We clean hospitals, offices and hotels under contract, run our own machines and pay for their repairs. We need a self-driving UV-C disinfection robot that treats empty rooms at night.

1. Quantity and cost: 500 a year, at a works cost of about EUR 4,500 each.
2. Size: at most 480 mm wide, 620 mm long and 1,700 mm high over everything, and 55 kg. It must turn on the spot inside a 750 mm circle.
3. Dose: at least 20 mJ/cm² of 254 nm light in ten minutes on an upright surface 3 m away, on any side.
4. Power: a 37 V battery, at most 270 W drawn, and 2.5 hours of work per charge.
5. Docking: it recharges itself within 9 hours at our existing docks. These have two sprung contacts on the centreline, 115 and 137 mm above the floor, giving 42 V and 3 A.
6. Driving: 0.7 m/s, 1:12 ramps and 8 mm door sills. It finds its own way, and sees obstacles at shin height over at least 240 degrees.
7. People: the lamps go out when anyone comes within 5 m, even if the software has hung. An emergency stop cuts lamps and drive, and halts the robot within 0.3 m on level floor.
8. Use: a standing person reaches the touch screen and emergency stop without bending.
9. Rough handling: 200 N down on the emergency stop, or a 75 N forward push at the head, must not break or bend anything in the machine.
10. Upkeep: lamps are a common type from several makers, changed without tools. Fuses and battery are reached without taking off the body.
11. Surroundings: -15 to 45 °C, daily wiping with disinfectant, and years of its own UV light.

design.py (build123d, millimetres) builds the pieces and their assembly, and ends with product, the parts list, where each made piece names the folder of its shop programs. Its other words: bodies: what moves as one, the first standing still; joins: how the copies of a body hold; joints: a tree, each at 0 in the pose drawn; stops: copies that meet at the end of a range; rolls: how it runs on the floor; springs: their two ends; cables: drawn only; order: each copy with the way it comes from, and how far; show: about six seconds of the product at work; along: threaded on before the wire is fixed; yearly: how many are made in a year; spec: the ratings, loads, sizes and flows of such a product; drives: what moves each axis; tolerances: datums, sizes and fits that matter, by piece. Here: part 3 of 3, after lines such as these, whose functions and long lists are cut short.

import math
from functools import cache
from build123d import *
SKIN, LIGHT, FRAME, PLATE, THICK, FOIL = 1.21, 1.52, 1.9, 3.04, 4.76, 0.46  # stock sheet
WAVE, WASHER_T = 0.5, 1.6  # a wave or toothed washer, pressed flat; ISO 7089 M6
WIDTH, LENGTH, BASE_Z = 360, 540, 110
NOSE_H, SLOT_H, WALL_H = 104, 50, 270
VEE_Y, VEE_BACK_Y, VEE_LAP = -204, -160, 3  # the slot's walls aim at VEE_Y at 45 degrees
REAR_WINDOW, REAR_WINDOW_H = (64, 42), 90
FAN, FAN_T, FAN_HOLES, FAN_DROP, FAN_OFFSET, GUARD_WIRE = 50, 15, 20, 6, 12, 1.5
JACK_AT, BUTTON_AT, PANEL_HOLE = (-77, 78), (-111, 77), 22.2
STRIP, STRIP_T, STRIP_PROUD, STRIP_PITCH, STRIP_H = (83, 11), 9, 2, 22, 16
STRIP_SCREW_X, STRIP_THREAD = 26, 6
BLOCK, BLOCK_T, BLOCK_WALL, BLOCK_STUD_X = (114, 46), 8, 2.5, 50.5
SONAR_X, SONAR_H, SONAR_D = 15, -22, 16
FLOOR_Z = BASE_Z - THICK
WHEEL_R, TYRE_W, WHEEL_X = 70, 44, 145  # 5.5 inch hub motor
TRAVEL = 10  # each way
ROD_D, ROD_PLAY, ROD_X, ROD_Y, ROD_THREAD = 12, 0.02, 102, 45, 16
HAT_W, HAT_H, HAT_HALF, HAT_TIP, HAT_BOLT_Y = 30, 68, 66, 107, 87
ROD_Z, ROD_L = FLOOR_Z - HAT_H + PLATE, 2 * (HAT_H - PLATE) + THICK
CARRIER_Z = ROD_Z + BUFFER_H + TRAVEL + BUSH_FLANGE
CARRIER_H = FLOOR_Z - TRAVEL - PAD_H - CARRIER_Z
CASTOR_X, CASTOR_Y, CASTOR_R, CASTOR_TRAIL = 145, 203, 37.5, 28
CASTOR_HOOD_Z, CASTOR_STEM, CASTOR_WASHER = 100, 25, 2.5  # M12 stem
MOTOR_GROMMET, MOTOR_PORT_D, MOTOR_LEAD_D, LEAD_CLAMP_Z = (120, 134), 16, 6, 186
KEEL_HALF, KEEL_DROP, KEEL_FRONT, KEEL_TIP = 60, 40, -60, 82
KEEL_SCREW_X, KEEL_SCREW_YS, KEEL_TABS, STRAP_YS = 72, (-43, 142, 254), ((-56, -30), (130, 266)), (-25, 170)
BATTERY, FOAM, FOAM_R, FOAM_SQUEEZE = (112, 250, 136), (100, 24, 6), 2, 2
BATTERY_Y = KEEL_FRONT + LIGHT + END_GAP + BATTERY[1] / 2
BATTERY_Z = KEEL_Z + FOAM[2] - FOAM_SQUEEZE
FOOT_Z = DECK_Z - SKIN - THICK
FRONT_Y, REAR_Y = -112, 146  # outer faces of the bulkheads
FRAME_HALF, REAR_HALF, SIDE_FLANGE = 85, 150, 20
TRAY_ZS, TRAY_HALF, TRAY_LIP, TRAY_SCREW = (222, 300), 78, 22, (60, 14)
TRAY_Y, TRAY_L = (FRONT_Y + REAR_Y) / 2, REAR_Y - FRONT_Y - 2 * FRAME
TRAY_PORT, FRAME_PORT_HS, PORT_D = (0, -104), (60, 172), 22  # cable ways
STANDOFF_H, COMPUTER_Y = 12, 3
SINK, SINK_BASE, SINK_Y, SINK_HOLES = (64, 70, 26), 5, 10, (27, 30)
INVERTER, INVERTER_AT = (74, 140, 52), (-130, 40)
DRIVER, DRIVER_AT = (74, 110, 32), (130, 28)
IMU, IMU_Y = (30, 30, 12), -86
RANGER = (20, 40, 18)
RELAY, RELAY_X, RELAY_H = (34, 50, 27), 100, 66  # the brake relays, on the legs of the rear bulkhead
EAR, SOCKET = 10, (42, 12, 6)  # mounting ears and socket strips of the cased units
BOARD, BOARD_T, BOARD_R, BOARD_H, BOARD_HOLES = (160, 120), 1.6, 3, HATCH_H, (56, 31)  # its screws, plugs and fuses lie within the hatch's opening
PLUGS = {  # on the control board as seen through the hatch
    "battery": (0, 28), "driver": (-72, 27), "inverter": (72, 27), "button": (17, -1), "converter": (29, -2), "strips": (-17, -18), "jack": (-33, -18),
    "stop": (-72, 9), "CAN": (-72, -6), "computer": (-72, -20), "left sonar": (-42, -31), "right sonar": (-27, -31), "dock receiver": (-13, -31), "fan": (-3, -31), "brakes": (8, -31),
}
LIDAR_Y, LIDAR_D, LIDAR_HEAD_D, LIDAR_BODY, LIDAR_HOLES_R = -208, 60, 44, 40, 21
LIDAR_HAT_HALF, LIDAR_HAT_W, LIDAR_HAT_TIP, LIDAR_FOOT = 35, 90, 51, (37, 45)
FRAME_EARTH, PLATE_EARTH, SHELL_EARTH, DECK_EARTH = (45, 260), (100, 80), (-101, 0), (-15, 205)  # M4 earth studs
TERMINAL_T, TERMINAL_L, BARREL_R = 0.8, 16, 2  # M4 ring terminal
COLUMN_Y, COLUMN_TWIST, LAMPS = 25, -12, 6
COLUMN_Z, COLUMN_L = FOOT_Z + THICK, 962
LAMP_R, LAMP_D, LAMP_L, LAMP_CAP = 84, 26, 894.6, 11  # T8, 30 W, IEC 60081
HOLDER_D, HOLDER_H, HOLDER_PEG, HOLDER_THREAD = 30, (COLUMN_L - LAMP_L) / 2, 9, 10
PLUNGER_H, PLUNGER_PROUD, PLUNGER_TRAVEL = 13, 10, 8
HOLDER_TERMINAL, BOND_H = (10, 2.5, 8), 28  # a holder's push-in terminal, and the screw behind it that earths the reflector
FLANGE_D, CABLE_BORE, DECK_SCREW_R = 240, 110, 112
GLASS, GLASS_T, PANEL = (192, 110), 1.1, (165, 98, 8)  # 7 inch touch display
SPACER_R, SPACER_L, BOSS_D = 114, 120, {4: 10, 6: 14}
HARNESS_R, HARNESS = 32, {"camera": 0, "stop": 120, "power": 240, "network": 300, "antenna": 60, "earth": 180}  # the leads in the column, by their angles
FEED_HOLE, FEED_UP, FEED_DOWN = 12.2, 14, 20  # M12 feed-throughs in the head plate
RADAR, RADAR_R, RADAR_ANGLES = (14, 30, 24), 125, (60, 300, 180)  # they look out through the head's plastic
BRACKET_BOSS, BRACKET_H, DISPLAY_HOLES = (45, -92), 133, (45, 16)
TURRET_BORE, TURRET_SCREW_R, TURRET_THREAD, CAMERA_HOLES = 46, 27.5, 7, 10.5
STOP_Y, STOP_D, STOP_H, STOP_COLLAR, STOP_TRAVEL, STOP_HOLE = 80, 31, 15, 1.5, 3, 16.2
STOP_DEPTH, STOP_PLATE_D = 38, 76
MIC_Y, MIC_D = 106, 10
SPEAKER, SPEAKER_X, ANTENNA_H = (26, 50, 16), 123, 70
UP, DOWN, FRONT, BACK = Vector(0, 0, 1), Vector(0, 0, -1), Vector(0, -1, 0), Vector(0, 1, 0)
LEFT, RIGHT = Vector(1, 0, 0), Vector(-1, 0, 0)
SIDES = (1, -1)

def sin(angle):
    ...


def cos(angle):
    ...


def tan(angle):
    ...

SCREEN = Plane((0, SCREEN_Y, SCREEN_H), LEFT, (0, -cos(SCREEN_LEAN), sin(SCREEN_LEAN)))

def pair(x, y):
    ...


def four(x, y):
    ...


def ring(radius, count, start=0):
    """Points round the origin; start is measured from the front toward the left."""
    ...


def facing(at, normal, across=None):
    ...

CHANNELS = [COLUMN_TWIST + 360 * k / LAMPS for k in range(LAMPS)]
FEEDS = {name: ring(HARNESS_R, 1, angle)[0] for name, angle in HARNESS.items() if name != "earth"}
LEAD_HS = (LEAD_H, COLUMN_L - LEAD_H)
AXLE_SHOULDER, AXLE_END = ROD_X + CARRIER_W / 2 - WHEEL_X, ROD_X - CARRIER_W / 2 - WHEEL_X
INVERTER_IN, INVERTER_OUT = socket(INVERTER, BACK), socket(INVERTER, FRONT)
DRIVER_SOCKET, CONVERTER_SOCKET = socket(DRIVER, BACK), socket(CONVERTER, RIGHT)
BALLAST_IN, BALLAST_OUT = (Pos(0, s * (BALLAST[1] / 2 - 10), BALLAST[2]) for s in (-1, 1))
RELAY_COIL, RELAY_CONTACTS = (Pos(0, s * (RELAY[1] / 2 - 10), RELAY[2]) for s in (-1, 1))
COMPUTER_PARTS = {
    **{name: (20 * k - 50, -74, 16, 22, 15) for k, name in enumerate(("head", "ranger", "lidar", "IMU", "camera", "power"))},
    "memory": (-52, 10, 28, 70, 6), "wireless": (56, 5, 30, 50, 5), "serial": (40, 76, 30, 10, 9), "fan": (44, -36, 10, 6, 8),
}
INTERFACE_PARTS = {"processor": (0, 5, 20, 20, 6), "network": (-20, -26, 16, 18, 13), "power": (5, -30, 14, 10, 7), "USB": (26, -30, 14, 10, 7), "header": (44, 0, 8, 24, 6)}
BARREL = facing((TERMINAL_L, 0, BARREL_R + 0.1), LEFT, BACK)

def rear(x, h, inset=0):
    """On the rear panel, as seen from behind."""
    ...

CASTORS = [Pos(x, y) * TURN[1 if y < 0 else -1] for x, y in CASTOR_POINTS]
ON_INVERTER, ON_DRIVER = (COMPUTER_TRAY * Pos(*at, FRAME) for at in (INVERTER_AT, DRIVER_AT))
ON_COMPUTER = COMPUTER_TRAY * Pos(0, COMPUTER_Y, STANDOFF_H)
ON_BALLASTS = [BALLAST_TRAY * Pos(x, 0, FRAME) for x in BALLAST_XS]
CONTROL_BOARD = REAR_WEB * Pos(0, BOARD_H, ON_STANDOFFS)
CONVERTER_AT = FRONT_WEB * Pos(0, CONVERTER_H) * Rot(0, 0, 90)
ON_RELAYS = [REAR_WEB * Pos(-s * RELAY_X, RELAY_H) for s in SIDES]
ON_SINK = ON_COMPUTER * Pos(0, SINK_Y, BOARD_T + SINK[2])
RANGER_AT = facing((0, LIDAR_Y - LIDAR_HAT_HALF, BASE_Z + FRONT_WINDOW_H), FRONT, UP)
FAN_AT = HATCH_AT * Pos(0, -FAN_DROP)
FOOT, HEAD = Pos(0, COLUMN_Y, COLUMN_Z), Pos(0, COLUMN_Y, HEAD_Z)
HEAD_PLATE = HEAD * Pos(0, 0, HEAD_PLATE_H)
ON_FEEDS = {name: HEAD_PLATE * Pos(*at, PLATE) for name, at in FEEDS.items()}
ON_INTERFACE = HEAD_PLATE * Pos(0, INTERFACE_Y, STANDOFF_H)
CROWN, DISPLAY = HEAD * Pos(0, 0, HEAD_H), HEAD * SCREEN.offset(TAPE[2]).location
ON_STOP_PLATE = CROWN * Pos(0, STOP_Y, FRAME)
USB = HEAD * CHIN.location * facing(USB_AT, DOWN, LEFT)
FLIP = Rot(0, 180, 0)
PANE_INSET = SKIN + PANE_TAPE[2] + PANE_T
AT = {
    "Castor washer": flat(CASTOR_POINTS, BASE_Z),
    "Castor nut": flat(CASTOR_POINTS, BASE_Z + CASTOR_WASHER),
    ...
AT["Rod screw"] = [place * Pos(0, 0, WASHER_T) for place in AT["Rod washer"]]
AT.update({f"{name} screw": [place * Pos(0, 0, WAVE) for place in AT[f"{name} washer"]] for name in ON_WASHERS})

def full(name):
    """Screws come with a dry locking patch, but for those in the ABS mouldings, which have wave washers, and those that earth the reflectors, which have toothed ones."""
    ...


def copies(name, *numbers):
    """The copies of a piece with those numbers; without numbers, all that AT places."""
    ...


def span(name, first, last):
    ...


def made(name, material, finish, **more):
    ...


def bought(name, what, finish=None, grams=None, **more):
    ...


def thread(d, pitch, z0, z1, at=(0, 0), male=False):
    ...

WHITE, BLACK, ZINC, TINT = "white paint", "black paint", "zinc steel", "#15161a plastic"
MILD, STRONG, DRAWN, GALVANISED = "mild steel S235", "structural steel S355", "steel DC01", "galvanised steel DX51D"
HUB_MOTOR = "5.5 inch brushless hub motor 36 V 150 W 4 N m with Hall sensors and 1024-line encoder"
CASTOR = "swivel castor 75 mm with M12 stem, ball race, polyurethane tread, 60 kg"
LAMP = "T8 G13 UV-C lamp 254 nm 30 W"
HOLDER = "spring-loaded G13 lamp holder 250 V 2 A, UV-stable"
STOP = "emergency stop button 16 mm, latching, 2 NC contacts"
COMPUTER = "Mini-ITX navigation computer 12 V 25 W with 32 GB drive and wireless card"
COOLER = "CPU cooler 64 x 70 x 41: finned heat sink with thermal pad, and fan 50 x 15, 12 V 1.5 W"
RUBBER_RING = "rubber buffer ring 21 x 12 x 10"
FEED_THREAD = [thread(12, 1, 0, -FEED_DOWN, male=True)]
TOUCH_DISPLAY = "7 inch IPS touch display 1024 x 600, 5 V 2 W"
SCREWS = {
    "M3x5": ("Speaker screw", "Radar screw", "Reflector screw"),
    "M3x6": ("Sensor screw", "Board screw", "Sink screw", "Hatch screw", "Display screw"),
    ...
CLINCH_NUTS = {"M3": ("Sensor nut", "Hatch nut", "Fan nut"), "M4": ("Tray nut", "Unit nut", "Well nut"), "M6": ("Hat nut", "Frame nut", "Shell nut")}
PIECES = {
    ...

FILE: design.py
    **made("Column", "aluminium 6063-T6", "#dcdcdc anodised aluminium"),
    **made("Reflector", "aluminium 1050-H14", "polished aluminium"),
    **made("Foot flange", "aluminium 5052-H32", "aluminium"),
    **made("Column plate", MILD, ZINC),
    **made("Head plate", "aluminium 5052-H32", "aluminium"),
    **made("Head shell", "ABS", WHITE),
    **made("Head chin", "ABS", WHITE),
    **made("Display bracket", GALVANISED, ZINC),
    **made("Turret", "aluminium 6061-T6", WHITE),
    **made("Turret window", "acrylic", TINT),
    **made("Stop plate", MILD, "yellow paint"),
    **made("Control board", "FR4", "green"),
    **bought("Hub axle", HUB_MOTOR, "steel", 130),
    **bought("Hub stator", HUB_MOTOR, "steel", 620),
    **bought("Hub winding", HUB_MOTOR, "copper", 170),
    **bought("Hub encoder", HUB_MOTOR, "green plastic", 10),
    **bought("Hub bearing inner ring", HUB_MOTOR, "steel", 14),
    **bought("Hub bearing outer ring", HUB_MOTOR, "steel", 25),
    **bought("Hub rotor", HUB_MOTOR, "steel", 170),
    **bought("Hub drum", HUB_MOTOR, BLACK, 620),
    **bought("Hub cover", HUB_MOTOR, BLACK, 120),
    **bought("Tyre", HUB_MOTOR, "black rubber", 230, material="rubber"),
    **bought("Castor stem", CASTOR, "blackened steel", 150, threads=[thread(12, 1.75, FLOOR_Z, FLOOR_Z + CASTOR_STEM, male=True)]),
    **bought("Castor fork", CASTOR, "black plastic", 120),
    **bought("Castor wheel", CASTOR, "black plastic", 110),
    **bought("Bump pad", "FOOT 10x3"),
    **bought("Linear bearing", "flanged linear ball bearing LMK12LUU, 12 x 21 x 57, greased and sealed", "steel", 110),
    **bought("Rebound buffer", RUBBER_RING, "black rubber", 3, material="rubber"),
    **bought("Spring pilot", RUBBER_RING, "black rubber", 3, material="rubber"),
    **bought("Hat pin", "spring pin ISO 8752 5 x 10", "blackened steel", 1),
    **bought("Floor grommet", "rubber grommet 16 x 5", "black rubber", 2, material="rubber"),
    **bought("Frame grommet", "rubber grommet 22 x 2", "black rubber", 2, material="rubber"),
    **bought("Lead grommet", "push-in silicone sleeve grommet 10 x 6", "black rubber", 1, material="silicone"),
    **bought("Foot grommet", "rubber grommet 110 x 8", "black rubber", 18, material="rubber"),
    **bought("Earth terminal", "crimp ring terminal M4, 1.5 mm2", "tin", 1, material="copper"),
    **bought("Window tape", "double-sided foam tape 74 x 5 x 0.5", "black foam", 0.2, material="foam"),
    **bought("Cable clamp", "self-adhesive cable clamp 6 mm", "black plastic", 2, material="PA6"),
    **bought("Blanking grommet", "closed rubber grommet 22 x 1.2", "light grey rubber", 3, material="rubber"),
    **bought("Battery", "lithium-ion battery 37 V 20.8 Ah 10S16P with fuse, thermistor, 60 W heating foil, and protection board that warms the cells from the charger and lets no charge in below 5 °C", "#1668d0 plastic", 6000),
    **bought("Attitude sensor", "nine-axis IMU, USB, 5 V", "black plastic", 25),
    **bought("Lidar", "lidar scanner 905 nm, 270 degrees, 20 m, 12 V 3 W", "black plastic", 160, threads=[thread(3, 0.5, 0, 8, at) for at in ring(LIDAR_HOLES_R, 3)]),
    **bought("Ranging sensor", "infrared ranging sensor, USB, 5 V", "black plastic", 20),
    **bought("Dock receiver", "infrared docking receiver 5 V", "black plastic", 15),
    **bought("Ultrasonic transducer", "ultrasonic sensor M16, 40 kHz, 5 V", "light grey plastic", 10, threads=[thread(SONAR_D, 1, 0, -18, male=True)]),
    **bought("Sonar nut", "ISO4035 M16x1"),
    **bought("Navigation computer", COMPUTER, "#1d6b3c plastic", 330, material="FR4"),
    **bought("Computer heat sink", COOLER, "aluminium", 150, threads=[thread(3, 0.5, 0, SINK_BASE, at) for at in four(*SINK_HOLES)]),
    **bought("Computer fan", COOLER, "black plastic", 25),
    **bought("Inverter", "inverter 36 V to 230 V 300 W, isolated output", "aluminium", 650),
    **bought("Motor driver", "dual hub motor servo driver 24-48 V, 2 x 15 A peak, CAN", "black anodised aluminium", 380),
    **bought("Brake relay", "flanged power relay, 2 changeover contacts 30 A, coil 12 V 1.7 W", "black plastic", 85),
    **bought("Ballast", "electronic ballast 230 V for 2 x 30 W T8", WHITE, 220),
    **bought("Converter", "DC-DC converter 30-60 V to 12 V 5 A and 5 V 3 A, fused outputs", "aluminium", 260),
    **bought("Fan", "fan 50 x 15, 12 V 1.5 W", "black plastic", 25),
    **bought("Fan guard", "wire finger guard 50 mm", "chrome", 6),
    **bought("Charging jack", "JACK 5.5x2.1", "chrome"),
    **bought("Jack nut", "ISO4035 M8x1"),
    **bought("Power button", "latching push button 22 mm, 48 V 5 A", "white plastic", 30, threads=[thread(22, 1, 0, -12, male=True)]),
    **bought("Button nut", "panel nut M22x1", "steel", 5, threads=[thread(22, 1, 0, 3)]),
    **bought("Lamp tube", LAMP, "#6fe6ff plastic", 130, material="glass"),
    **bought("Lamp cap", LAMP, "aluminium", 5),
    **bought("Lamp holder", HOLDER, "#c9cad2 plastic", 20, threads=[thread(4, 0.7, 0, HOLDER_THREAD)]),
    **bought("Holder plunger", HOLDER, "#c9cad2 plastic", 10),
    **bought("Interface board", "Android interface board, quad core, 5 V 4 W", "#1d6b3c plastic", 60, material="FR4"),
    **bought("Speaker", "box speaker 4 ohm 3 W", "black plastic", 25),
    **bought("Display tape", "double-sided foam tape 8 x 100 x 0.5", "black foam", 0.3, material="foam"),
    **bought("Display glass", TOUCH_DISPLAY, "#5a2ae0 plastic", 60, material="glass"),
    **bought("Display panel", TOUCH_DISPLAY, "steel", 150, threads=[thread(3, 0.5, -PANEL[2], 6 - PANEL[2], at) for at in pair(*DISPLAY_HOLES)]),
    **bought("USB socket", "micro USB panel socket M12", "black plastic", 6, threads=[thread(12, 1, 0, -12, male=True)]),
    **bought("USB nut", "ISO4035 M12x1"),
    **bought("Camera", "positioning camera 5 megapixel, USB, 5 V", "black plastic", 20, threads=[thread(3, 0.5, 0, 7, at) for at in pair(CAMERA_HOLES, 0)]),
    **bought("Stop button body", STOP, "black plastic", 18, threads=[thread(16, 1, 0, -14, male=True)]),
    **bought("Stop button cap", STOP, "#b01217 plastic", 8),
    **bought("Stop button nut", "ISO4035 M16x1"),
    **bought("Microphone", "electret microphone in a 10 mm rubber boot", "dark grey rubber", 1, material="rubber"),
    **bought("Antenna", "dual-band stub antenna with M12 bulkhead foot", "black plastic", 20, threads=FEED_THREAD),
    **bought("Feed-through", "M12 panel feed-through, a keyed socket on each side", "nickel", 20, threads=FEED_THREAD),
    **bought("Feed-through nut", "ISO4035 M12x1"),
    **bought("Presence radar", "24 GHz presence radar, 140 degrees, 8 m, 12 V 0.5 W, contact closed while no person is there", "black plastic", 15),
    **bought("Head spacer", "hexagon spacer M6 x 120, male-female", "aluminium", 28, threads=[thread(6, 1, 0, 12), thread(6, 1, SPACER_L, SPACER_L + 8, male=True)]),
    **bought("Head insert", "INSERT M4x8"),
    **bought("Spacer insert", "knurled heat-set insert M6 x 12", "brass", 2, threads=[thread(6, 1, -12, 0)]),
    **bought("Castor washer", "ISO7089 M12"),
    **bought("Castor nut", "ISO7040 M12"),
    **bought("Rod washer", "ISO7089 M6"),
    **bought("Reflector washer", "toothed lock washer DIN 6798 A 3.2", ZINC, 0.1),

    **bought("Standoff", "self-clinching standoff M3 x 12, thick-walled 5.4 barrel", ZINC, 1.5, threads=[thread(3, 0.5, 0, STANDOFF_H)]),
    **bought("Block stud", "STUD M3x10", WHITE),
    **bought("Block nut", "ISO10511 M3"),
    **bought("Earth stud", "STUD M4x10"),
    **bought("Deck stud", "STUD M4x10", WHITE),
    **bought("Earth nut", "ISO10511 M4"),
    **bought("Strip washer", "DIN137 M3"),
    **bought("Turret washer", "DIN137 M3"),
    **bought("Head washer", "DIN137 M4"),
    **{name: {"bought": f"CLINCH {size}"} for size, names in CLINCH_NUTS.items() for name in names},
    **{full(name): {"bought": f"ISO7380 {size}"} for size, names in SCREWS.items() for name in names},
}
PIECES[full("Deck screw")]["finish"] = ZINC

# ---- Bodies and joints
SIDE_NAMES = ("left", "right")
CASTOR_NAMES = ("rear left", "front left", "rear right", "front right")


def two(name, k):
    """Both copies of a piece on side k."""
    return copies(name, 2 * k - 1, 2 * k)


def hub_fixed(k):
    return [f"Hub axle-{k}", f"Hub stator-{k}", f"Hub encoder-{k}", *two("Hub winding", k), *two("Hub bearing inner ring", k)]


def hub_turning(k):
    return [f"Tyre-{k}", f"Hub drum-{k}", f"Hub cover-{k}", f"Hub rotor-{k}", *two("Hub bearing outer ring", k)]


BODIES, JOINTS, STOPS, SPRINGS, DRIVES = {"chassis": ["Floor plate-1"]}, [], [], [], []
for k, (side, s) in enumerate(zip(SIDE_NAMES, SIDES), 1):
    carrier, wheel, suspension = f"{side} carrier", f"{side} wheel", f"{side} suspension"
    BODIES[carrier] = [f"Wheel carrier-{k}", f"Axle clamp-{k}", f"Bump pad-{k}", *two("Clamp screw", k), *two("Linear bearing", k), *span("Bearing screw", 8 * k - 7, 8 * k), *hub_fixed(k)]
    BODIES[wheel] = hub_turning(k)
    JOINTS += [
        {"name": suspension, "type": "slide", "on": "chassis", "moves": carrier, "at": [s * ROD_X, ROD_Y, WHEEL_R], "axis": [0, 0, 1], "range": [-TRAVEL, TRAVEL]},
        {"name": wheel, "type": "hinge", "on": carrier, "moves": wheel, "at": [s * WHEEL_X, 0, WHEEL_R], "axis": [1, 0, 0]},
    ]
    STOPS += [
        {"joint": suspension, "at": -TRAVEL, "between": [f"Linear bearing-{2 * k}", f"Rebound buffer-{2 * k}"]},
        {"joint": suspension, "at": TRAVEL, "between": [f"Bump pad-{k}", "Floor plate-1"]},
    ]
    SPRINGS += [{"copy": name, "from": [carrier, [s * ROD_X, e * ROD_Y, CARRIER_Z + CARRIER_H]], "to": ["chassis", [s * ROD_X, e * ROD_Y, ROD_Z + ROD_L]]} for name, e in zip(two("Suspension spring", k), SIDES)]
    DRIVES.append({"joint": wheel, "by": [f"Hub stator-{k}", f"Hub rotor-{k}"], "rated": 4, "peak": 10, "speed": 655, "brake": False})
for k, (name, place) in enumerate(zip(CASTOR_NAMES, CASTORS), 1):
    BODIES[f"{name} fork"], BODIES[f"{name} castor wheel"] = [f"Castor fork-{k}"], [f"Castor wheel-{k}"]
    JOINTS += [
        {"name": f"{name} swivel", "type": "hinge", "on": "chassis", "moves": f"{name} fork", "at": (place * Pos(0, 0, CASTOR_HOOD_Z)).position, "axis": [0, 0, 1]},
        {"name": f"{name} castor", "type": "hinge", "on": f"{name} fork", "moves": f"{name} castor wheel", "at": (place * Pos(0, CASTOR_TRAIL, CASTOR_R)).position, "axis": [1, 0, 0]},
    ]
BODIES["stop cap"] = ["Stop button cap-1"]
JOINTS.append({"name": "emergency stop", "type": "slide", "on": "chassis", "moves": "stop cap", "at": ON_STOP_PLATE.position, "axis": [0, 0, -1], "range": [0, STOP_TRAVEL], "holds_by": ["Stop button body-1", "Stop button cap-1"]})


# ---- Joins
def joined(kind, names, to):
    return [[name, to, kind] for name in names]


JOINS = [
    *([f"{name}-{k}", f"Guide rod-{k}", "press"] for name in ("Rebound buffer", "Spring pilot") for k in (1, 2, 3, 4)),
    *(join for k in (1, 2) for sheet in (f"Spring hat-{k}", "Floor plate-1") for join in joined("press", two("Hat pin", k), sheet)),
    *joined("press", copies("Lead grommet"), "Column-1"), ["Microphone-1", "Head shell-1", "press"],
    *joined("press", copies("Head insert") + copies("Spacer insert"), "Head shell-1"),  # knurled, and melted in with a hot tip
    # Clinch nuts, standoffs and studs
    *(join for k in (1, 2) for join in joined("press", two("Hat nut", k), f"Spring hat-{k}")),
    *joined("press", copies("Sensor nut"), "Lidar bracket-1"),
    *joined("press", copies("Frame nut", 1, 2, 7, 8) + span("Unit nut", 15, 16), "Front bulkhead-1"),
    *joined("press", copies("Frame nut", 3, 4, 5, 6, 9, 10) + span("Standoff", 5, 8) + span("Earth stud", 1, 2) + span("Unit nut", 17, 20), "Rear bulkhead-1"),
    *joined("press", span("Standoff", 1, 4) + copies("Tray nut", 1, 2, 5, 6) + span("Unit nut", 1, 8), "Computer tray-1"),
    *joined("press", copies("Tray nut", 3, 4, 7, 8) + span("Unit nut", 9, 14), "Ballast tray-1"),
    *joined("press", span("Standoff", 9, 12) + ["Earth stud-5"], "Head plate-1"), ["Earth stud-3", "Column plate-1", "press"], ["Deck stud-1", "Deck-1", "press"],
    *(join for k, panel in enumerate(("Left panel-1", "Right panel-1", "Nose panel-1"), 1) for join in joined("press", two("Shell nut", k), panel)),
    *([nut, lug, "press"] for nut, lug in zip(copies("Well nut"), copies("Deck lug"))),
    *joined("press", copies("Hatch nut") + ["Earth stud-4"], "Hatch frame-1"), *joined("press", copies("Fan nut"), "Fan bracket-1"),
    *joined("press", copies("Block stud"), "Rear panel-1"),
    # The shell's seams and the cup's rim are TIG welded and ground; its laps, lugs, angles, frame, the fan bracket's lip and the battery stop are spot welded.
    *(join for side in ("Left panel-1", "Right panel-1") for join in joined("weld", ["Rear panel-1", "Nose panel-1", "Slot floor-1", "Brow panel-1"], side)),
    *joined("weld", ["Nose panel-1", "Slot wall-1"], "Slot floor-1"), ["Slot wall-1", "Brow panel-1", "weld"],
    *joined("weld", span("Deck lug", 1, 3), "Left panel-1"), *joined("weld", span("Deck lug", 4, 6), "Right panel-1"),
    *joined("weld", ["Hatch frame-1", "Recess cup-1", "Rim angle-2"], "Rear panel-1"), ["Rim angle-1", "Brow panel-1", "weld"], ["Fan bracket-1", "Hatch-1", "weld"],
    ["Battery stop-1", "Battery keel-1", "weld"],
    # Self-adhesive pads, clamps and tapes
    *([f"Bump pad-{k}", f"Wheel carrier-{k}", "glue"] for k in (1, 2)),
    *joined("glue", copies("Battery pad", 1, 2, 5), "Battery keel-1"), ["Battery pad-6", "Battery stop-1", "glue"], ["Battery pad-3", "Battery strap-1", "glue"], ["Battery pad-4", "Battery strap-2", "glue"],
    *joined("glue", span("Cable clamp", 1, 2), "Rear bulkhead-1"),
    *(join for face in ("Front window-1", "Nose panel-1") for join in joined("glue", two("Window tape", 1), face)),
    *(join for face in ("Rear window-1", "Rear panel-1") for join in joined("glue", two("Window tape", 2), face)),
    *(join for face in ("Display glass-1", "Head shell-1") for join in joined("glue", two("Display tape", 1), face)),
    ["Dock receiver-1", "Rear window-1", "glue"],  # by a film of clear tape, which isn't drawn
    ["Turret window-1", "Turret-1", "glue"],  # by silicone in the gap round its rim
    ["Stop plate-1", "Head shell-1", "glue"],  # by a film of silicone, which keeps disinfectant out
    ["Head chin-1", "Head shell-1", "glue"],  # by solvent cement; each lists its own paint, but they are painted after it, as one
]


# ---- Order of assembly
def put(names, way=None, travel=40):
    return [{"put": [names] if isinstance(names, str) else names, **({"from": way, "travel": travel} if way else {})}]


def axis_of(place):
    return Plane(place).z_dir


def drive(name, *numbers, back=False):
    """Fasteners go in along their own axes, those that lie alike in one step."""
    steps = {}
    for k in numbers or range(1, len(AT[name]) + 1):
        way = axis_of(AT[name][k - 1]) * (-1 if back else 1)
        steps.setdefault(tuple(round(v, 4) + 0 for v in way), []).extend(copies(name, k))
    return [step for way, names in steps.items() for step in put(names, list(way), 24)]


def group(name, steps, way, travel):
    """Built on the bench, then put in as one."""
    return [{"group": name, "steps": steps}, *put("@" + name, way, travel)]


def wheel_unit(k):
    """The upper hat takes its nuts and pins on the bench, over an anvil, and is pressed into the floor by the pins; the rest is stacked on the bench, and raised against it as one."""
    side, pairs, upper = SIDE_NAMES[k - 1], (2 * k - 1, 2 * k), (2 * k + 3, 2 * k + 4)
    carrier = (put(f"Wheel carrier-{k}") + put(two("Linear bearing", k), DOWN, 60) + drive("Bearing screw", *range(8 * k - 7, 8 * k + 1)) + put(f"Bump pad-{k}", UP)
               + put(hub_fixed(k) + hub_turning(k), DOWN, 120) + put(f"Axle clamp-{k}", DOWN) + drive("Clamp screw", *pairs))
    unit = (put(f"Suspension hat-{k}") + put(two("Guide rod", k), UP, 80) + drive("Rod washer", *pairs) + drive("Rod screw", *pairs) + put(two("Rebound buffer", k), UP, 150)
            + group(f"{side} carrier", carrier, UP, 190) + put(two("Spring pilot", k), UP) + put(two("Suspension spring", k), UP, 100))
    return (group(f"{side} spring hat", put(f"Spring hat-{k}") + drive("Hat nut", *pairs) + drive("Hat pin", *pairs), UP, 40)
            + group(f"{side} wheel unit", unit, DOWN, 150) + drive("Hat screw", *pairs) + drive("Rod washer", *upper) + drive("Rod screw", *upper) + put(f"Wheel guard-{k}", DOWN, 120))


def earth(stud, *terminals):
    return [step for k in terminals for step in drive("Earth terminal", k)] + drive("Earth nut", stud)


def lugs(first, way):
    return [step for k in range(first, first + 3) for step in group(f"lug {k}", put(f"Deck lug-{k}") + drive("Well nut", k), way, 40)]


def outward(k):
    angle = CHANNELS[(k - 1) % LAMPS]
    return Vector(sin(angle), -cos(angle), 0)


def holders(first, way):
    """Each is brought into its channel, and slid along it until its peg is in the plate."""
    return [{"put": [f"Lamp holder-{k}", f"Holder plunger-{k}"], "path": [45 * way, 50 * outward(k)]} for k in range(first, first + LAMPS)]


def lamp(k):
    aside = {f"Holder plunger-{k}": PLUNGER_TRAVEL * DOWN, f"Holder plunger-{k + LAMPS}": PLUNGER_TRAVEL * UP}
    return [{"put": [f"Lamp tube-{k}", *two("Lamp cap", k)], "from": outward(k), "travel": 50, "aside": aside}]


ORDER = (
    put("Floor plate-1") + drive("Floor grommet")
    + wheel_unit(1) + wheel_unit(2) + drive("Guard screw")
    + [step for k in (1, 2) for step in group(f"strap {k}", put(f"Battery strap-{k}") + put(f"Battery pad-{k + 2}", DOWN, 110), UP, 120)] + drive("Strap screw")
    + group("battery", put("Battery keel-1") + put("Battery stop-1", UP) + put(span("Battery pad", 1, 2), UP, 60) + drive("Battery pad", 5, 6) + put("Battery-1", UP, 60), DOWN, 220) + drive("Keel screw")
    + put("Attitude sensor-1", UP, 110) + drive("Sensor screw", 1, 2)
    + group("lidar", put("Lidar bracket-1") + drive("Sensor nut") + put("Lidar-1", UP) + put("Ranging sensor-1", FRONT) + drive("Sensor screw", 3, 4, 5, 6, 7), UP, 110) + drive("Lidar bracket screw")
    + group("front bulkhead", put("Front bulkhead-1") + drive("Frame nut", 1, 2, 7, 8) + drive("Unit nut", 15, 16) + drive("Frame grommet", 2, 3) + put("Converter-1", FRONT) + drive("Unit screw", 15, 16), UP, 150) + drive("Frame screw", 1, 2)
    + group("computer tray", put("Computer tray-1") + drive("Tray nut", 1, 2, 5, 6) + drive("Unit nut", *range(1, 9)) + drive("Standoff", 1, 2, 3, 4, back=True) + drive("Frame grommet", 1)
            + group("computer", put("Navigation computer-1") + put(["Computer heat sink-1", "Computer fan-1"], UP) + drive("Sink screw"), UP, 40) + drive("Board screw", 1, 2, 3, 4)
            + put(["Inverter-1", "Motor driver-1"], UP, 60) + drive("Unit screw", *range(1, 9)), BACK, 320) + drive("Tray screw", 1, 2)
    + group("ballast tray", put("Ballast tray-1") + drive("Tray nut", 3, 4, 7, 8) + drive("Unit nut", *range(9, 15)) + put(span("Ballast", 1, 3), UP) + drive("Unit screw", *range(9, 15)), BACK, 280) + drive("Tray screw", 3, 4)
    + group("rear bulkhead", put("Rear bulkhead-1") + drive("Frame nut", 3, 4, 5, 6, 9, 10) + drive("Standoff", 5, 6, 7, 8, back=True) + drive("Earth stud", 1, 2, back=True)
            + drive("Unit nut", *range(17, 21)) + put(span("Brake relay", 1, 2), BACK) + drive("Unit screw", *range(17, 21)), BACK, 170) + drive("Frame screw", 3, 4, 5, 6) + drive("Tray screw", 5, 6, 7, 8)
    + [step for k in (1, 2, 3, 4) for step in put([f"Castor stem-{k}", f"Castor fork-{k}", f"Castor wheel-{k}"], DOWN)] + drive("Castor washer") + drive("Castor nut")
    + put("Cable clamp-1", LEFT, 70) + put("Cable clamp-2", RIGHT, 70)
    + group("column", put("Column-1") + put(copies("Reflector"), UP, COLUMN_L) + drive("Reflector washer") + drive("Reflector screw") + drive("Lead grommet") + put("Foot flange-1", DOWN)
            + group("column plate", put("Column plate-1") + drive("Earth stud", 3, back=True) + earth(3, 5, 6), DOWN, 40) + drive("Column screw", *range(1, 7)) + put("Foot grommet-1", DOWN)
            + holders(1, UP) + drive("Foot screw"),
            UP, 40) + drive("Frame screw", 7, 8, 9, 10) + earth(1, 1, 2) + earth(2, 3, 4) + put("Control board-1", BACK) + drive("Board screw", 5, 6, 7, 8)
    + group("shell",
            group("slot", put("Slot floor-1") + put("Slot wall-1", UP) + put("Brow panel-1", UP) + put("Rim angle-1", BACK), None, 0)
            + group("nose", put("Nose panel-1") + drive("Shell nut", 5, 6), FRONT, 40)
            + group("left side", put("Left panel-1") + drive("Shell nut", 1, 2) + lugs(1, RIGHT), LEFT, 40) + group("right side", put("Right panel-1") + drive("Shell nut", 3, 4) + lugs(4, LEFT), RIGHT, 40)
            + group("rear side", put("Rear panel-1") + drive("Block stud", back=True) + group("hatch frame", put("Hatch frame-1") + drive("Hatch nut") + drive("Earth stud", 4, back=True), FRONT, 40) + put(["Recess cup-1", "Rim angle-2"], FRONT), BACK, 60)
            + earth(4, 7) + put("Blanking grommet-1", BACK, 60)
            + put(two("Window tape", 1), BACK) + put("Front window-1", BACK) + put(two("Window tape", 2), FRONT) + put("Rear window-1", FRONT) + put("Dock receiver-1", FRONT)
            + group("contacts", put("Contact block-1") + put(copies("Charging strip"), BACK) + drive("Strip washer") + drive("Strip screw"), FRONT, 40) + drive("Block nut")
            + put(copies("Ultrasonic transducer") + ["Charging jack-1", "Power button-1"], BACK) + put(["Jack nut-1", "Button nut-1", *span("Sonar nut", 1, 2)], FRONT),
            UP, COLUMN_Z + COLUMN_L) + drive("Shell screw")
    + group("deck", put("Deck-1") + drive("Deck stud", back=True) + earth(6, 9), UP, COLUMN_L + 30) + drive("Deck screw") + drive("Screw well") + drive("Well screw")
    + group("head plate", put("Head plate-1") + drive("Standoff", 9, 10, 11, 12, back=True) + drive("Earth stud", 5, back=True) + earth(5, 8)
            + put(copies("Feed-through") + ["Antenna-1"], UP) + drive("Feed-through nut") + put(copies("Presence radar") + ["Speaker-1"], UP) + drive("Radar screw") + drive("Speaker screw"), UP, 40) + drive("Column screw", *range(7, 13))
    + holders(LAMPS + 1, DOWN) + drive("Holder screw")
    + put("Interface board-1", UP) + drive("Board screw", 9, 10, 11, 12)
    + group("head", put("Head shell-1") + put("Head chin-1", DOWN, 60) + drive("Head insert") + drive("Spacer insert") + put("Microphone-1", UP)
            + put("Camera-1", UP) + put("Turret-1", UP) + drive("Turret washer") + drive("Turret screw") + put("Turret window-1", UP)
            + put("Stop plate-1", UP) + put(["Stop button body-1", "Stop button cap-1"], UP, 50) + put("Stop button nut-1", DOWN, 160) + put("USB socket-1", axis_of(USB), 30) + [{"put": ["USB nut-1"], "path": [-24 * axis_of(USB), [-40, 90, 0], [0, 0, -90]]}]
            + put("Display bracket-1", DOWN, 20) + drive("Head washer") + drive("Head screw") + put(span("Display tape", 1, 2), SCREEN.z_dir) + put(["Display glass-1", "Display panel-1"], SCREEN.z_dir) + drive("Display screw") + put(copies("Head spacer"), DOWN, 150),
            UP, 100) + [step for k in (1, 2, 3, 4) for step in drive("Spacer screw", k)]
    + group("hatch", put("Hatch-1") + group("duct", put("Fan bracket-1") + drive("Fan nut"), FRONT, 40) + put("Fan-1", FRONT) + put("Fan guard-1", FRONT) + drive("Fan screw"), BACK, 50) + drive("Hatch screw")
    + [step for k in range(1, LAMPS + 1) for step in lamp(k)]
)


# ---- Cables
# Each ends in a keyed plug or a crimped terminal, of which only the earth terminals are drawn
def cable(d, colour, *corners, end="chassis"):
    """A run by its corners, each rounded to 3.2 diameters; the last corner lies on the body at its end."""
    corners = [Vector(c) for c in corners]
    ways = [(b - a).normalized() for a, b in zip(corners, corners[1:])]
    points = [(corners[0], ways[0])]
    for corner, before, after in zip(corners[1:], ways, ways[1:]):
        cut = 3.2 * d * tan(before.get_angle(after) / 2)
        points += [(corner - before * cut, before), (corner + after * cut, after)]
    points.append((corners[-1], ways[-1]))
    return {"d": d, "finish": f"{colour} rubber", "through": [["chassis" if k < len(points) - 3 else end, at, way] for k, (at, way) in enumerate(points)]}


def leave(place, reach, x=0, y=0, z=0):
    """The first two corners of a run that leaves a place along its z."""
    return [(place * Pos(x, y, z + step)).position for step in (0, reach)]


def enter(*words):
    return leave(*words)[::-1]


def strip(place, reach, x=0):
    return leave(place, reach, x, 0, SOCKET[2])


def plug(name, reach, offset=0):
    x, y = PLUGS[name]
    return leave(CONTROL_BOARD, reach, x + offset, y, BOARD_T)


def port(card, parts, name, reach):
    """Into the front of a part on a bought board."""
    x, y, _, length, high = parts[name]
    return enter(card * facing((x, y - length / 2, BOARD_T + high / 2), FRONT), reach)


def header(card, parts, name, reach, offset=0):
    """Into the top of a part on a bought board."""
    x, y, _, _, high = parts[name]
    return enter(card, reach, x, y + offset, BOARD_T + high)


def to_terminal(k, reach):
    return enter(AT["Earth terminal"][k - 1] * BARREL, reach)


def through_port(x, y):
    """From the converter through the front bulkhead, so that the shell lifts past the cable."""
    start, _ = strip(CONVERTER_AT_SOCKET, 0, x)
    return [start, (start.X, start.Y, UPPER_PORT_Z), (start.X, y, UPPER_PORT_Z)]


def to_computer(name, reach=24):
    return port(ON_COMPUTER, COMPUTER_PARTS, name, reach)


def to_interface(name, reach):
    return port(ON_INTERFACE, INTERFACE_PARTS, name, reach)


def to_rear(x, h, depth, reach):
    """Into the back of a fitting of the rear panel."""
    return enter(rear(x, h, depth) * FLIP, reach)


def in_column(radius, angle, z):
    return (radius * sin(angle), COLUMN_Y - radius * cos(angle), z)


def in_head(x, y, h):
    return (HEAD * Pos(x, y, h)).position


def to_feed(name, reach):
    """Into a feed-through of the head plate, from above."""
    return enter(ON_FEEDS[name], reach, 0, 0, FEED_UP)


def down_column(name):
    """From under the head plate. The harness is laid in three slack turns, which give 150 mm to plug it in with the plate lifted."""
    top, angle = COLUMN_Z + COLUMN_L + PLATE - FEED_DOWN, HARNESS[name]
    turns = [in_column(HARNESS_R, angle + 60 * k, top - 40 - 48 * k) for k in range(19)]
    return [*([in_column(HARNESS_R, angle, top)] if name in FEEDS else []), *turns]


def column_foot(name, z):
    return in_column(HARNESS_R, HARNESS[name], z)


def motor_lead(side, s, start):
    """Down through its clamp and the floor, and in a slack loop into the axle's bore."""
    x, y = MOTOR_GROMMET
    lane, axle = KEEL_HALF + MOTOR_LEAD_D, WHEEL_X + AXLE_END
    return cable(MOTOR_LEAD_D, "black", *start, (s * x, y, BASE_Z + 20), (s * x, y, WHEEL_R - 14), (s * lane, HAT_HALF, WHEEL_R - 24), (s * lane, 0, WHEEL_R), (s * axle, 0, WHEEL_R), end=f"{side} carrier")


def lamp_leads(k, ballast, first):
    """The lower lead rises inside the column's foot; the upper one runs in the rib beside its channel. Both are threaded on the bench, while the column's ends are open."""
    angle, rib, inner = CHANNELS[k], CHANNELS[k] + 180 / LAMPS, CABLE_BORE / 2 - 9
    low, high = (COLUMN_Z + h for h in LEAD_HS)
    lower, upper = (strip(ON_BALLASTS[ballast] * BALLAST_OUT, 13 + 4 * n, 8 * n - 12) for n in (first, first + 1))
    holder = LAMP_R - HOLDER_D / 2 - HOLDER_TERMINAL[1]
    return [
        cable(3, "white", *lower, in_column(inner, angle, lower[1].Z), in_column(inner, angle, low), in_column(holder, angle, low)),
        cable(3, "white", *upper, in_column(inner, rib, upper[1].Z), in_column(inner, rib, low), in_column(LAMP_R - 8, rib, low + 60), in_column(LAMP_R - 8, rib, high - 110),
              in_column(inner, rib, high - 50), in_column(inner, angle, high), in_column(holder, angle, high)),
    ]


UNDER_DECK, OVER_COMPUTER, OVER_BATTERY = FOOT_Z - 24, TRAY_ZS[1] - 20, TRAY_ZS[0] - 6  # the levels at which runs cross
INNER_LANE, OUTER_LANE, REAR_LANE = FRAME_HALF + 3, FRAME_HALF + 12, FRAME_HALF + 33  # beside the frame
(PORT_Z, UPPER_PORT_Z), PORT_Y = (BASE_Z + h for h in FRAME_PORT_HS), TRAY_Y + TRAY_PORT[1]
EARTH_Y, EARTH_Z = REAR_Y + 34, BASE_Z + FRAME_EARTH[1]
LEAD_REACH = MOTOR_GROMMET[1] - (TRAY_Y + DRIVER_AT[1] + DRIVER[1] / 2 + SOCKET[2])
LIDAR_OUTLET = facing((0, LIDAR_Y + LIDAR_D / 2, BASE_Z + NOSE_H - LIDAR_BODY + 12), BACK, UP)
FAN_OUTLET, FAN_LOOP = FAN_AT * facing((-12, -FAN / 2, -FAN_OFFSET - FAN_T / 2), FRONT, RIGHT), (20, 100)  # the loop's width and drop
DRIVER_AT_SOCKET, CONVERTER_AT_SOCKET = ON_DRIVER * DRIVER_SOCKET, CONVERTER_AT * CONVERTER_SOCKET

# Rails
#   37 V battery, 42 V full, 20 A: XT60 to the control board, which fuses every branch.
#   37 V drive, 15 A fuse, soft-start transistor, relay K1: the dual driver; each hub motor's lead carries its three phases, Hall sensors and encoder.
#   37 V lamps, 10 A fuse, soft-start transistor, relay K2: the inverter; its isolated 230 V, 0.9 A feeds three twin ballasts by three-core cable, and these the twelve holders by two-core leads.
#   37 V auxiliary, 5 A fuse, power button: the converter, and the board's own 12 V (relay coils, radars, hatch fan), 5 V (sonars, dock receiver) and 3.3 V.
#   12 V, 5 A from the converter: computer with its fan, and lidar. 5 V, 3 A from the converter: interface board, with display, speaker, microphone and USB socket.
#   42 V, 3 A from the charger, which is the dock or the mains adapter: by the strips or the jack, a diode each, and one 5 A fuse to the battery, whose protection board first warms cold cells from it.
# Signals
#   The stop button has two NC contacts. One feeds K1, the drive's transistor and both brake relays; the other, through the three radars' contacts in series, K2 and the lamps' transistor.
#   So the button cuts drives and lamps, and a person in the room the lamps, each by two switches and without the software. The board reads both lines, both outputs and both charging inputs.
#   Two phases of each motor pass its brake relay, which parts them from the driver and shorts all three when its coil is dead: on a stop, a blown fuse, a flat battery or switching off.
#   The shorted motors brake with about 0.7 N m s/rad each, which stops the robot from 0.8 m/s in 0.15 m; on a 1:12 ramp it creeps at 0.1 m/s. Under power the driver holds the wheels.
#   The board commands the driver over CAN, reads the sonars and the dock receiver, and has an RS-232 line to the computer.
#   The computer reads lidar, ranging sensor, IMU and camera over USB, reaches the interface board by Ethernet, and has its antenna in the head.
CABLES = [
    # Power
    cable(7, "red", *plug("battery", 68), *enter(facing((-40, BATTERY_Y + BATTERY[1] / 2, BATTERY_Z + BATTERY[2] - 30), BACK), 32)),
    cable(6, "red", *plug("driver", 46), *strip(DRIVER_AT_SOCKET, 98, -14)[::-1]),
    motor_lead("left", 1, strip(DRIVER_AT_SOCKET, LEAD_REACH, 10)),
    motor_lead("right", -1, [*strip(DRIVER_AT_SOCKET, LEAD_REACH - 6, 17), (OUTER_LANE, MOTOR_GROMMET[1], OVER_BATTERY), (-MOTOR_GROMMET[0], MOTOR_GROMMET[1], OVER_BATTERY)]),
    cable(5, "black", *strip(DRIVER_AT_SOCKET, 94, 3), *strip(ON_RELAYS[0] * RELAY_CONTACTS, 21)[::-1]),
    cable(5, "black", *strip(DRIVER_AT_SOCKET, 80, -8.5), *((x, REAR_Y + 40, OVER_BATTERY + 12) for x in (RELAY_X, -KEEL_SCREW_X)), *strip(ON_RELAYS[1] * RELAY_CONTACTS, 22)[::-1]),
    *(cable(3, "black", *plug("brakes", 36, -s * 1.5), *((s * KEEL_SCREW_X, REAR_Y + 48, BASE_Z + h) for h in (130, RELAY_H - 15)), *strip(place * RELAY_COIL, 15)[::-1]) for s, place in zip(SIDES, ON_RELAYS)),
    cable(2, "black", *leave(ON_SINK * facing((FAN / 2, -12, FAN_T / 2), LEFT), 19), *header(ON_COMPUTER, COMPUTER_PARTS, "fan", 20)),
    cable(6, "red", *plug("inverter", 46), *strip(ON_INVERTER * INVERTER_IN, 71)[::-1]),
    cable(5, "red", *plug("converter", 32), (-REAR_LANE, REAR_Y + 44, TRAY_ZS[1] + 6), (-REAR_LANE, 0, TRAY_ZS[1] - 6), *through_port(0, -66)[::-1]),
    cable(4, "red", *through_port(5, -84), *to_computer("power", 20)),
    cable(4, "red", *strip(CONVERTER_AT_SOCKET, 50, 15), *enter(LIDAR_OUTLET, 48, 4, 0)),
    cable(4, "red", *through_port(-5, -90), (-OUTER_LANE, -46, OVER_COMPUTER + 10), (-OUTER_LANE, -40, UNDER_DECK), column_foot("power", UNDER_DECK), *down_column("power")[::-1]),
    # Lamps
    cable(5, "orange", *strip(ON_INVERTER * INVERTER_OUT, 22), (INVERTER_AT[0], -58, UNDER_DECK - 10), *strip(ON_BALLASTS[0] * BALLAST_IN, 22, -8)[::-1]),
    *(cable(5, "orange", *strip(a * BALLAST_IN, 20, 8), *strip(b * BALLAST_IN, 20, -8)[::-1]) for a, b in zip(ON_BALLASTS, ON_BALLASTS[1:])),
    *(lead for k, ballast, first in ((0, 1, 0), (1, 2, 0), (2, 2, 2), (3, 1, 2), (4, 0, 2), (5, 0, 0)) for lead in lamp_leads(k, ballast, first)),
    # Earth: from the frame's two studs to the inverter, deck, shell and column plate, and on to the head plate. Those to deck and shell part at blade plugs behind the hatch.
    # The faces round the studs, the column's ends and the faces that these sit on are masked; each reflector is screwed to the column through a toothed washer.
    cable(3, "green", *to_terminal(1, 12)[::-1], (-73, EARTH_Y, EARTH_Z), (INVERTER_AT[0] - 16, EARTH_Y, EARTH_Z - 40), *strip(ON_INVERTER * INVERTER_IN, 47, 16)[::-1]),
    cable(3, "green", *to_terminal(2, 14)[::-1], *to_terminal(9, 14)),
    cable(3, "green", *to_terminal(3, 14)[::-1], (15, EARTH_Y + 20, EARTH_Z), *to_terminal(7, 24)),
    cable(3, "green", *to_terminal(4, 12)[::-1], (73, EARTH_Y, EARTH_Z), *to_terminal(5, 59)),
    cable(3, "green", *to_terminal(8, HARNESS_R - TERMINAL_L)[::-1], *down_column("earth"), column_foot("earth", UNDER_DECK + 8), *to_terminal(6, 30)),
    # Signals in the base
    cable(4, "grey", *plug("CAN", 34), *strip(DRIVER_AT_SOCKET, 86, -3)[::-1]),
    cable(4, "grey", *plug("computer", 26), (REAR_LANE + 2, REAR_Y + 38, OVER_COMPUTER), (REAR_LANE + 2, REAR_Y - 30, OVER_COMPUTER), *header(ON_COMPUTER, COMPUTER_PARTS, "serial", 34)),
    cable(4, "grey", *leave(LIDAR_OUTLET, 18, -4, 0), (0, FRONT_Y - 24, PORT_Z + 4), (0, PORT_Y + 2, PORT_Z + 4), (0, PORT_Y + 2, TRAY_ZS[0] + 2), *to_computer("lidar", 18)),
    cable(3, "grey", *leave(RANGER_AT * facing((-RANGER[0] / 2, 0, 12), RIGHT), 12), (-KEEL_HALF, LIDAR_Y - LIDAR_FOOT[1], BASE_Z + 11), (-KEEL_HALF, VEE_BACK_Y, BASE_Z + 20),
          (-4, FRONT_Y - 30, PORT_Z - 3), (-4, PORT_Y - 2, PORT_Z - 3), (-4, PORT_Y - 2, TRAY_ZS[0] + 9), *to_computer("ranger", 26)),
    cable(3, "grey", (4, IMU_Y, BASE_Z + IMU[2]), (5, PORT_Y - 2, TRAY_ZS[0] + 6), *to_computer("IMU")),
    # Down the column
    cable(5, "yellow", *down_column("stop"), column_foot("stop", UNDER_DECK), (REAR_LANE - 8, 80, UNDER_DECK - 8), (REAR_LANE - 8, REAR_Y + 46, TRAY_ZS[1] + 14), *plug("stop", 34)[::-1]),
    cable(4, "grey", *down_column("camera"), column_foot("camera", UNDER_DECK), (OUTER_LANE, -50, UNDER_DECK), (OUTER_LANE, -50, OVER_COMPUTER + 4), (30, -70, OVER_COMPUTER + 4), (30, PORT_Y - 9, OVER_COMPUTER - 8), *to_computer("camera", 30)),
    cable(5, "blue", *down_column("network"), column_foot("network", UNDER_DECK - 10), (-INNER_LANE, -30, UNDER_DECK - 10), (-INNER_LANE, -30, OVER_COMPUTER), (-50, PORT_Y - 5, OVER_COMPUTER), *to_computer("head", 27)),
    cable(2, "black", *down_column("antenna"), column_foot("antenna", UNDER_DECK + 4), (INNER_LANE, COLUMN_Y, UNDER_DECK + 4), (INNER_LANE, COLUMN_Y, OVER_COMPUTER), *header(ON_COMPUTER, COMPUTER_PARTS, "wireless", 30)),
    # On the head plate
    cable(4, "red", *to_feed("power", 28)[::-1], in_head(5, 29, 51), *to_interface("power", 14)),
    cable(5, "blue", *to_feed("network", 40)[::-1], in_head(-20, 26, 63), *to_interface("network", 17)),
    cable(2, "grey", *leave(HEAD_PLATE, 16, SPEAKER_X, 10, PLATE + SPEAKER[2]), *header(ON_INTERFACE, INTERFACE_PARTS, "header", 16)),
    cable(3, "yellow", *leave(ON_FEEDS["stop"], 22, 3, 0, FEED_UP), *enter(AT["Presence radar"][0], 12, 0, 8, RADAR[2])),
    *(cable(3, "yellow", *leave(a, 12, 0, -8, RADAR[2]), *enter(b, 12, 0, 8, RADAR[2])) for a, b in zip(AT["Presence radar"], AT["Presence radar"][1:])),
    # From the head's shell, each with a loop that lets the shell be lifted 150 mm to unplug it
    cable(4, "yellow", *leave(ON_STOP_PLATE * Pos(0, 0, -STOP_DEPTH) * FLIP, 16), in_head(95, 40, 100), in_head(95, -20, 90), *enter(ON_FEEDS["stop"], 48, -2, 0, FEED_UP)),
    cable(4, "grey", *leave(CROWN * FLIP, 20), in_head(-90, 10, 110), in_head(-90, -50, 80), *to_feed("camera", 52)),
    cable(4, "grey", *leave(DISPLAY * Pos(30, -20, -PANEL[2]) * FLIP, 24), in_head(-50, -65, 60), in_head(55, -45, 105), *header(ON_INTERFACE, INTERFACE_PARTS, "header", 36, -8)),
    cable(2, "grey", *leave(CROWN * Pos(0, MIC_Y, -6) * FLIP, 30), in_head(-100, 40, 90), in_head(-50, 90, 60), *header(ON_INTERFACE, INTERFACE_PARTS, "header", 24, 8)),
    cable(3, "grey", *leave(USB * Pos(0, 0, -20) * FLIP, 16), in_head(10, -90, 48), in_head(70, -10, 66), in_head(26, 32, 56), *to_interface("USB", 11)),
    # To the rear panel
    *(cable(3, colour, *plug("strips", 46 + 2 * s, 2 * s), *to_rear(-STRIP_SCREW_X, STRIP_H + s * STRIP_PITCH / 2, SKIN + BLOCK_T + WAVE + 1.6, 52 - 4 * s)) for s, colour in zip(SIDES, ("black", "red"))),
    cable(4, "red", *plug("jack", 54), *to_rear(*JACK_AT, 13, 24)),
    cable(5, "red", *plug("button", 44), *to_rear(*BUTTON_AT, 32, 30)),
    *(cable(3, "grey", *plug(f"{side} sonar", 48), *to_rear(s * SONAR_X, SONAR_H, 18, 26)) for side, s in zip(SIDE_NAMES, SIDES)),
    cable(3, "grey", *plug("dock receiver", 60), *to_rear(0, REAR_WINDOW_H, PANE_INSET + 12, 20)),
    # To the hatch's fan, with a hanging loop that lets the hatch be drawn out 150 mm to unplug it
    cable(2, "black", *plug("fan", 70), (FAN_OUTLET * Pos(FAN_LOOP[0], 0, FAN_LOOP[1])).position, *enter(FAN_OUTLET, FAN_LOOP[1])),
]

REAR_SWIVELS, FRONT_SWIVELS = ([f"{name} swivel" for name in CASTOR_NAMES if name.startswith(end)] for end in ("rear", "front"))


def rod_holes(z, position):
    """The rods' pitch is held within the play of their spigots and bearings."""
    return {"features": [{"at": [0, s * ROD_Y, z], "size": "H7", "position": position} for s in SIDES]}


product = {
    "name": "Autonomous UV-C disinfection mobile robot",
    "yearly": 500,
    "pieces": PIECES,
    "bodies": BODIES,
    "joins": JOINS,
    "joints": JOINTS,
    "stops": STOPS,
    "springs": SPRINGS,
    "drives": DRIVES,
    "rolls": {"along": [0, -1, 0], "wheels": [["left wheel", "Tyre-1"], ["right wheel", "Tyre-2"], *([f"{name} castor", f"Castor wheel-{k}"] for k, name in enumerate(CASTOR_NAMES, 1))]},
    "tolerances": {"Wheel carrier": rod_holes(CARRIER_H / 2, 0.03), **dict.fromkeys(("Suspension hat", "Spring hat"), rod_holes(HAT_H - PLATE / 2, 0.05))},
    "cables": CABLES,
    "order": ORDER,
    "show": [
        {"light": True, "seconds": 0.5},
        {"move": {"roll": 150, **dict.fromkeys(REAR_SWIVELS, 180)}, "seconds": 0.8},
        {"move": {"roll": 450, "left suspension": TRAVEL, "right suspension": TRAVEL}, "seconds": 0.8, "steady": True},
        {"move": {"roll": 800, "left suspension": 0, "right suspension": 0}, "seconds": 1},
        {"move": {"roll": 650, **dict.fromkeys(FRONT_SWIVELS, 180), **dict.fromkeys(REAR_SWIVELS, 0)}, "seconds": 0.9},
        {"move": {"roll": 0}, "seconds": 1.5},
        {"move": {"emergency stop": STOP_TRAVEL}, "light": False, "seconds": 0.5},
    ],
    "spec": {
        "size": [WIDTH, LENGTH, 1536], "grams": 46000, "volts": 37, "watts": 270, "run_hours": 2.5, "celsius": [-15, 45],
        "loads": [{"on": "Stop button cap-1", "newtons": 200, "way": [0, 0, -1]}, {"on": "Head shell-1", "newtons": 75, "way": [0, -1, 0]}],  # a slap, and a push that would tip it
    },
}
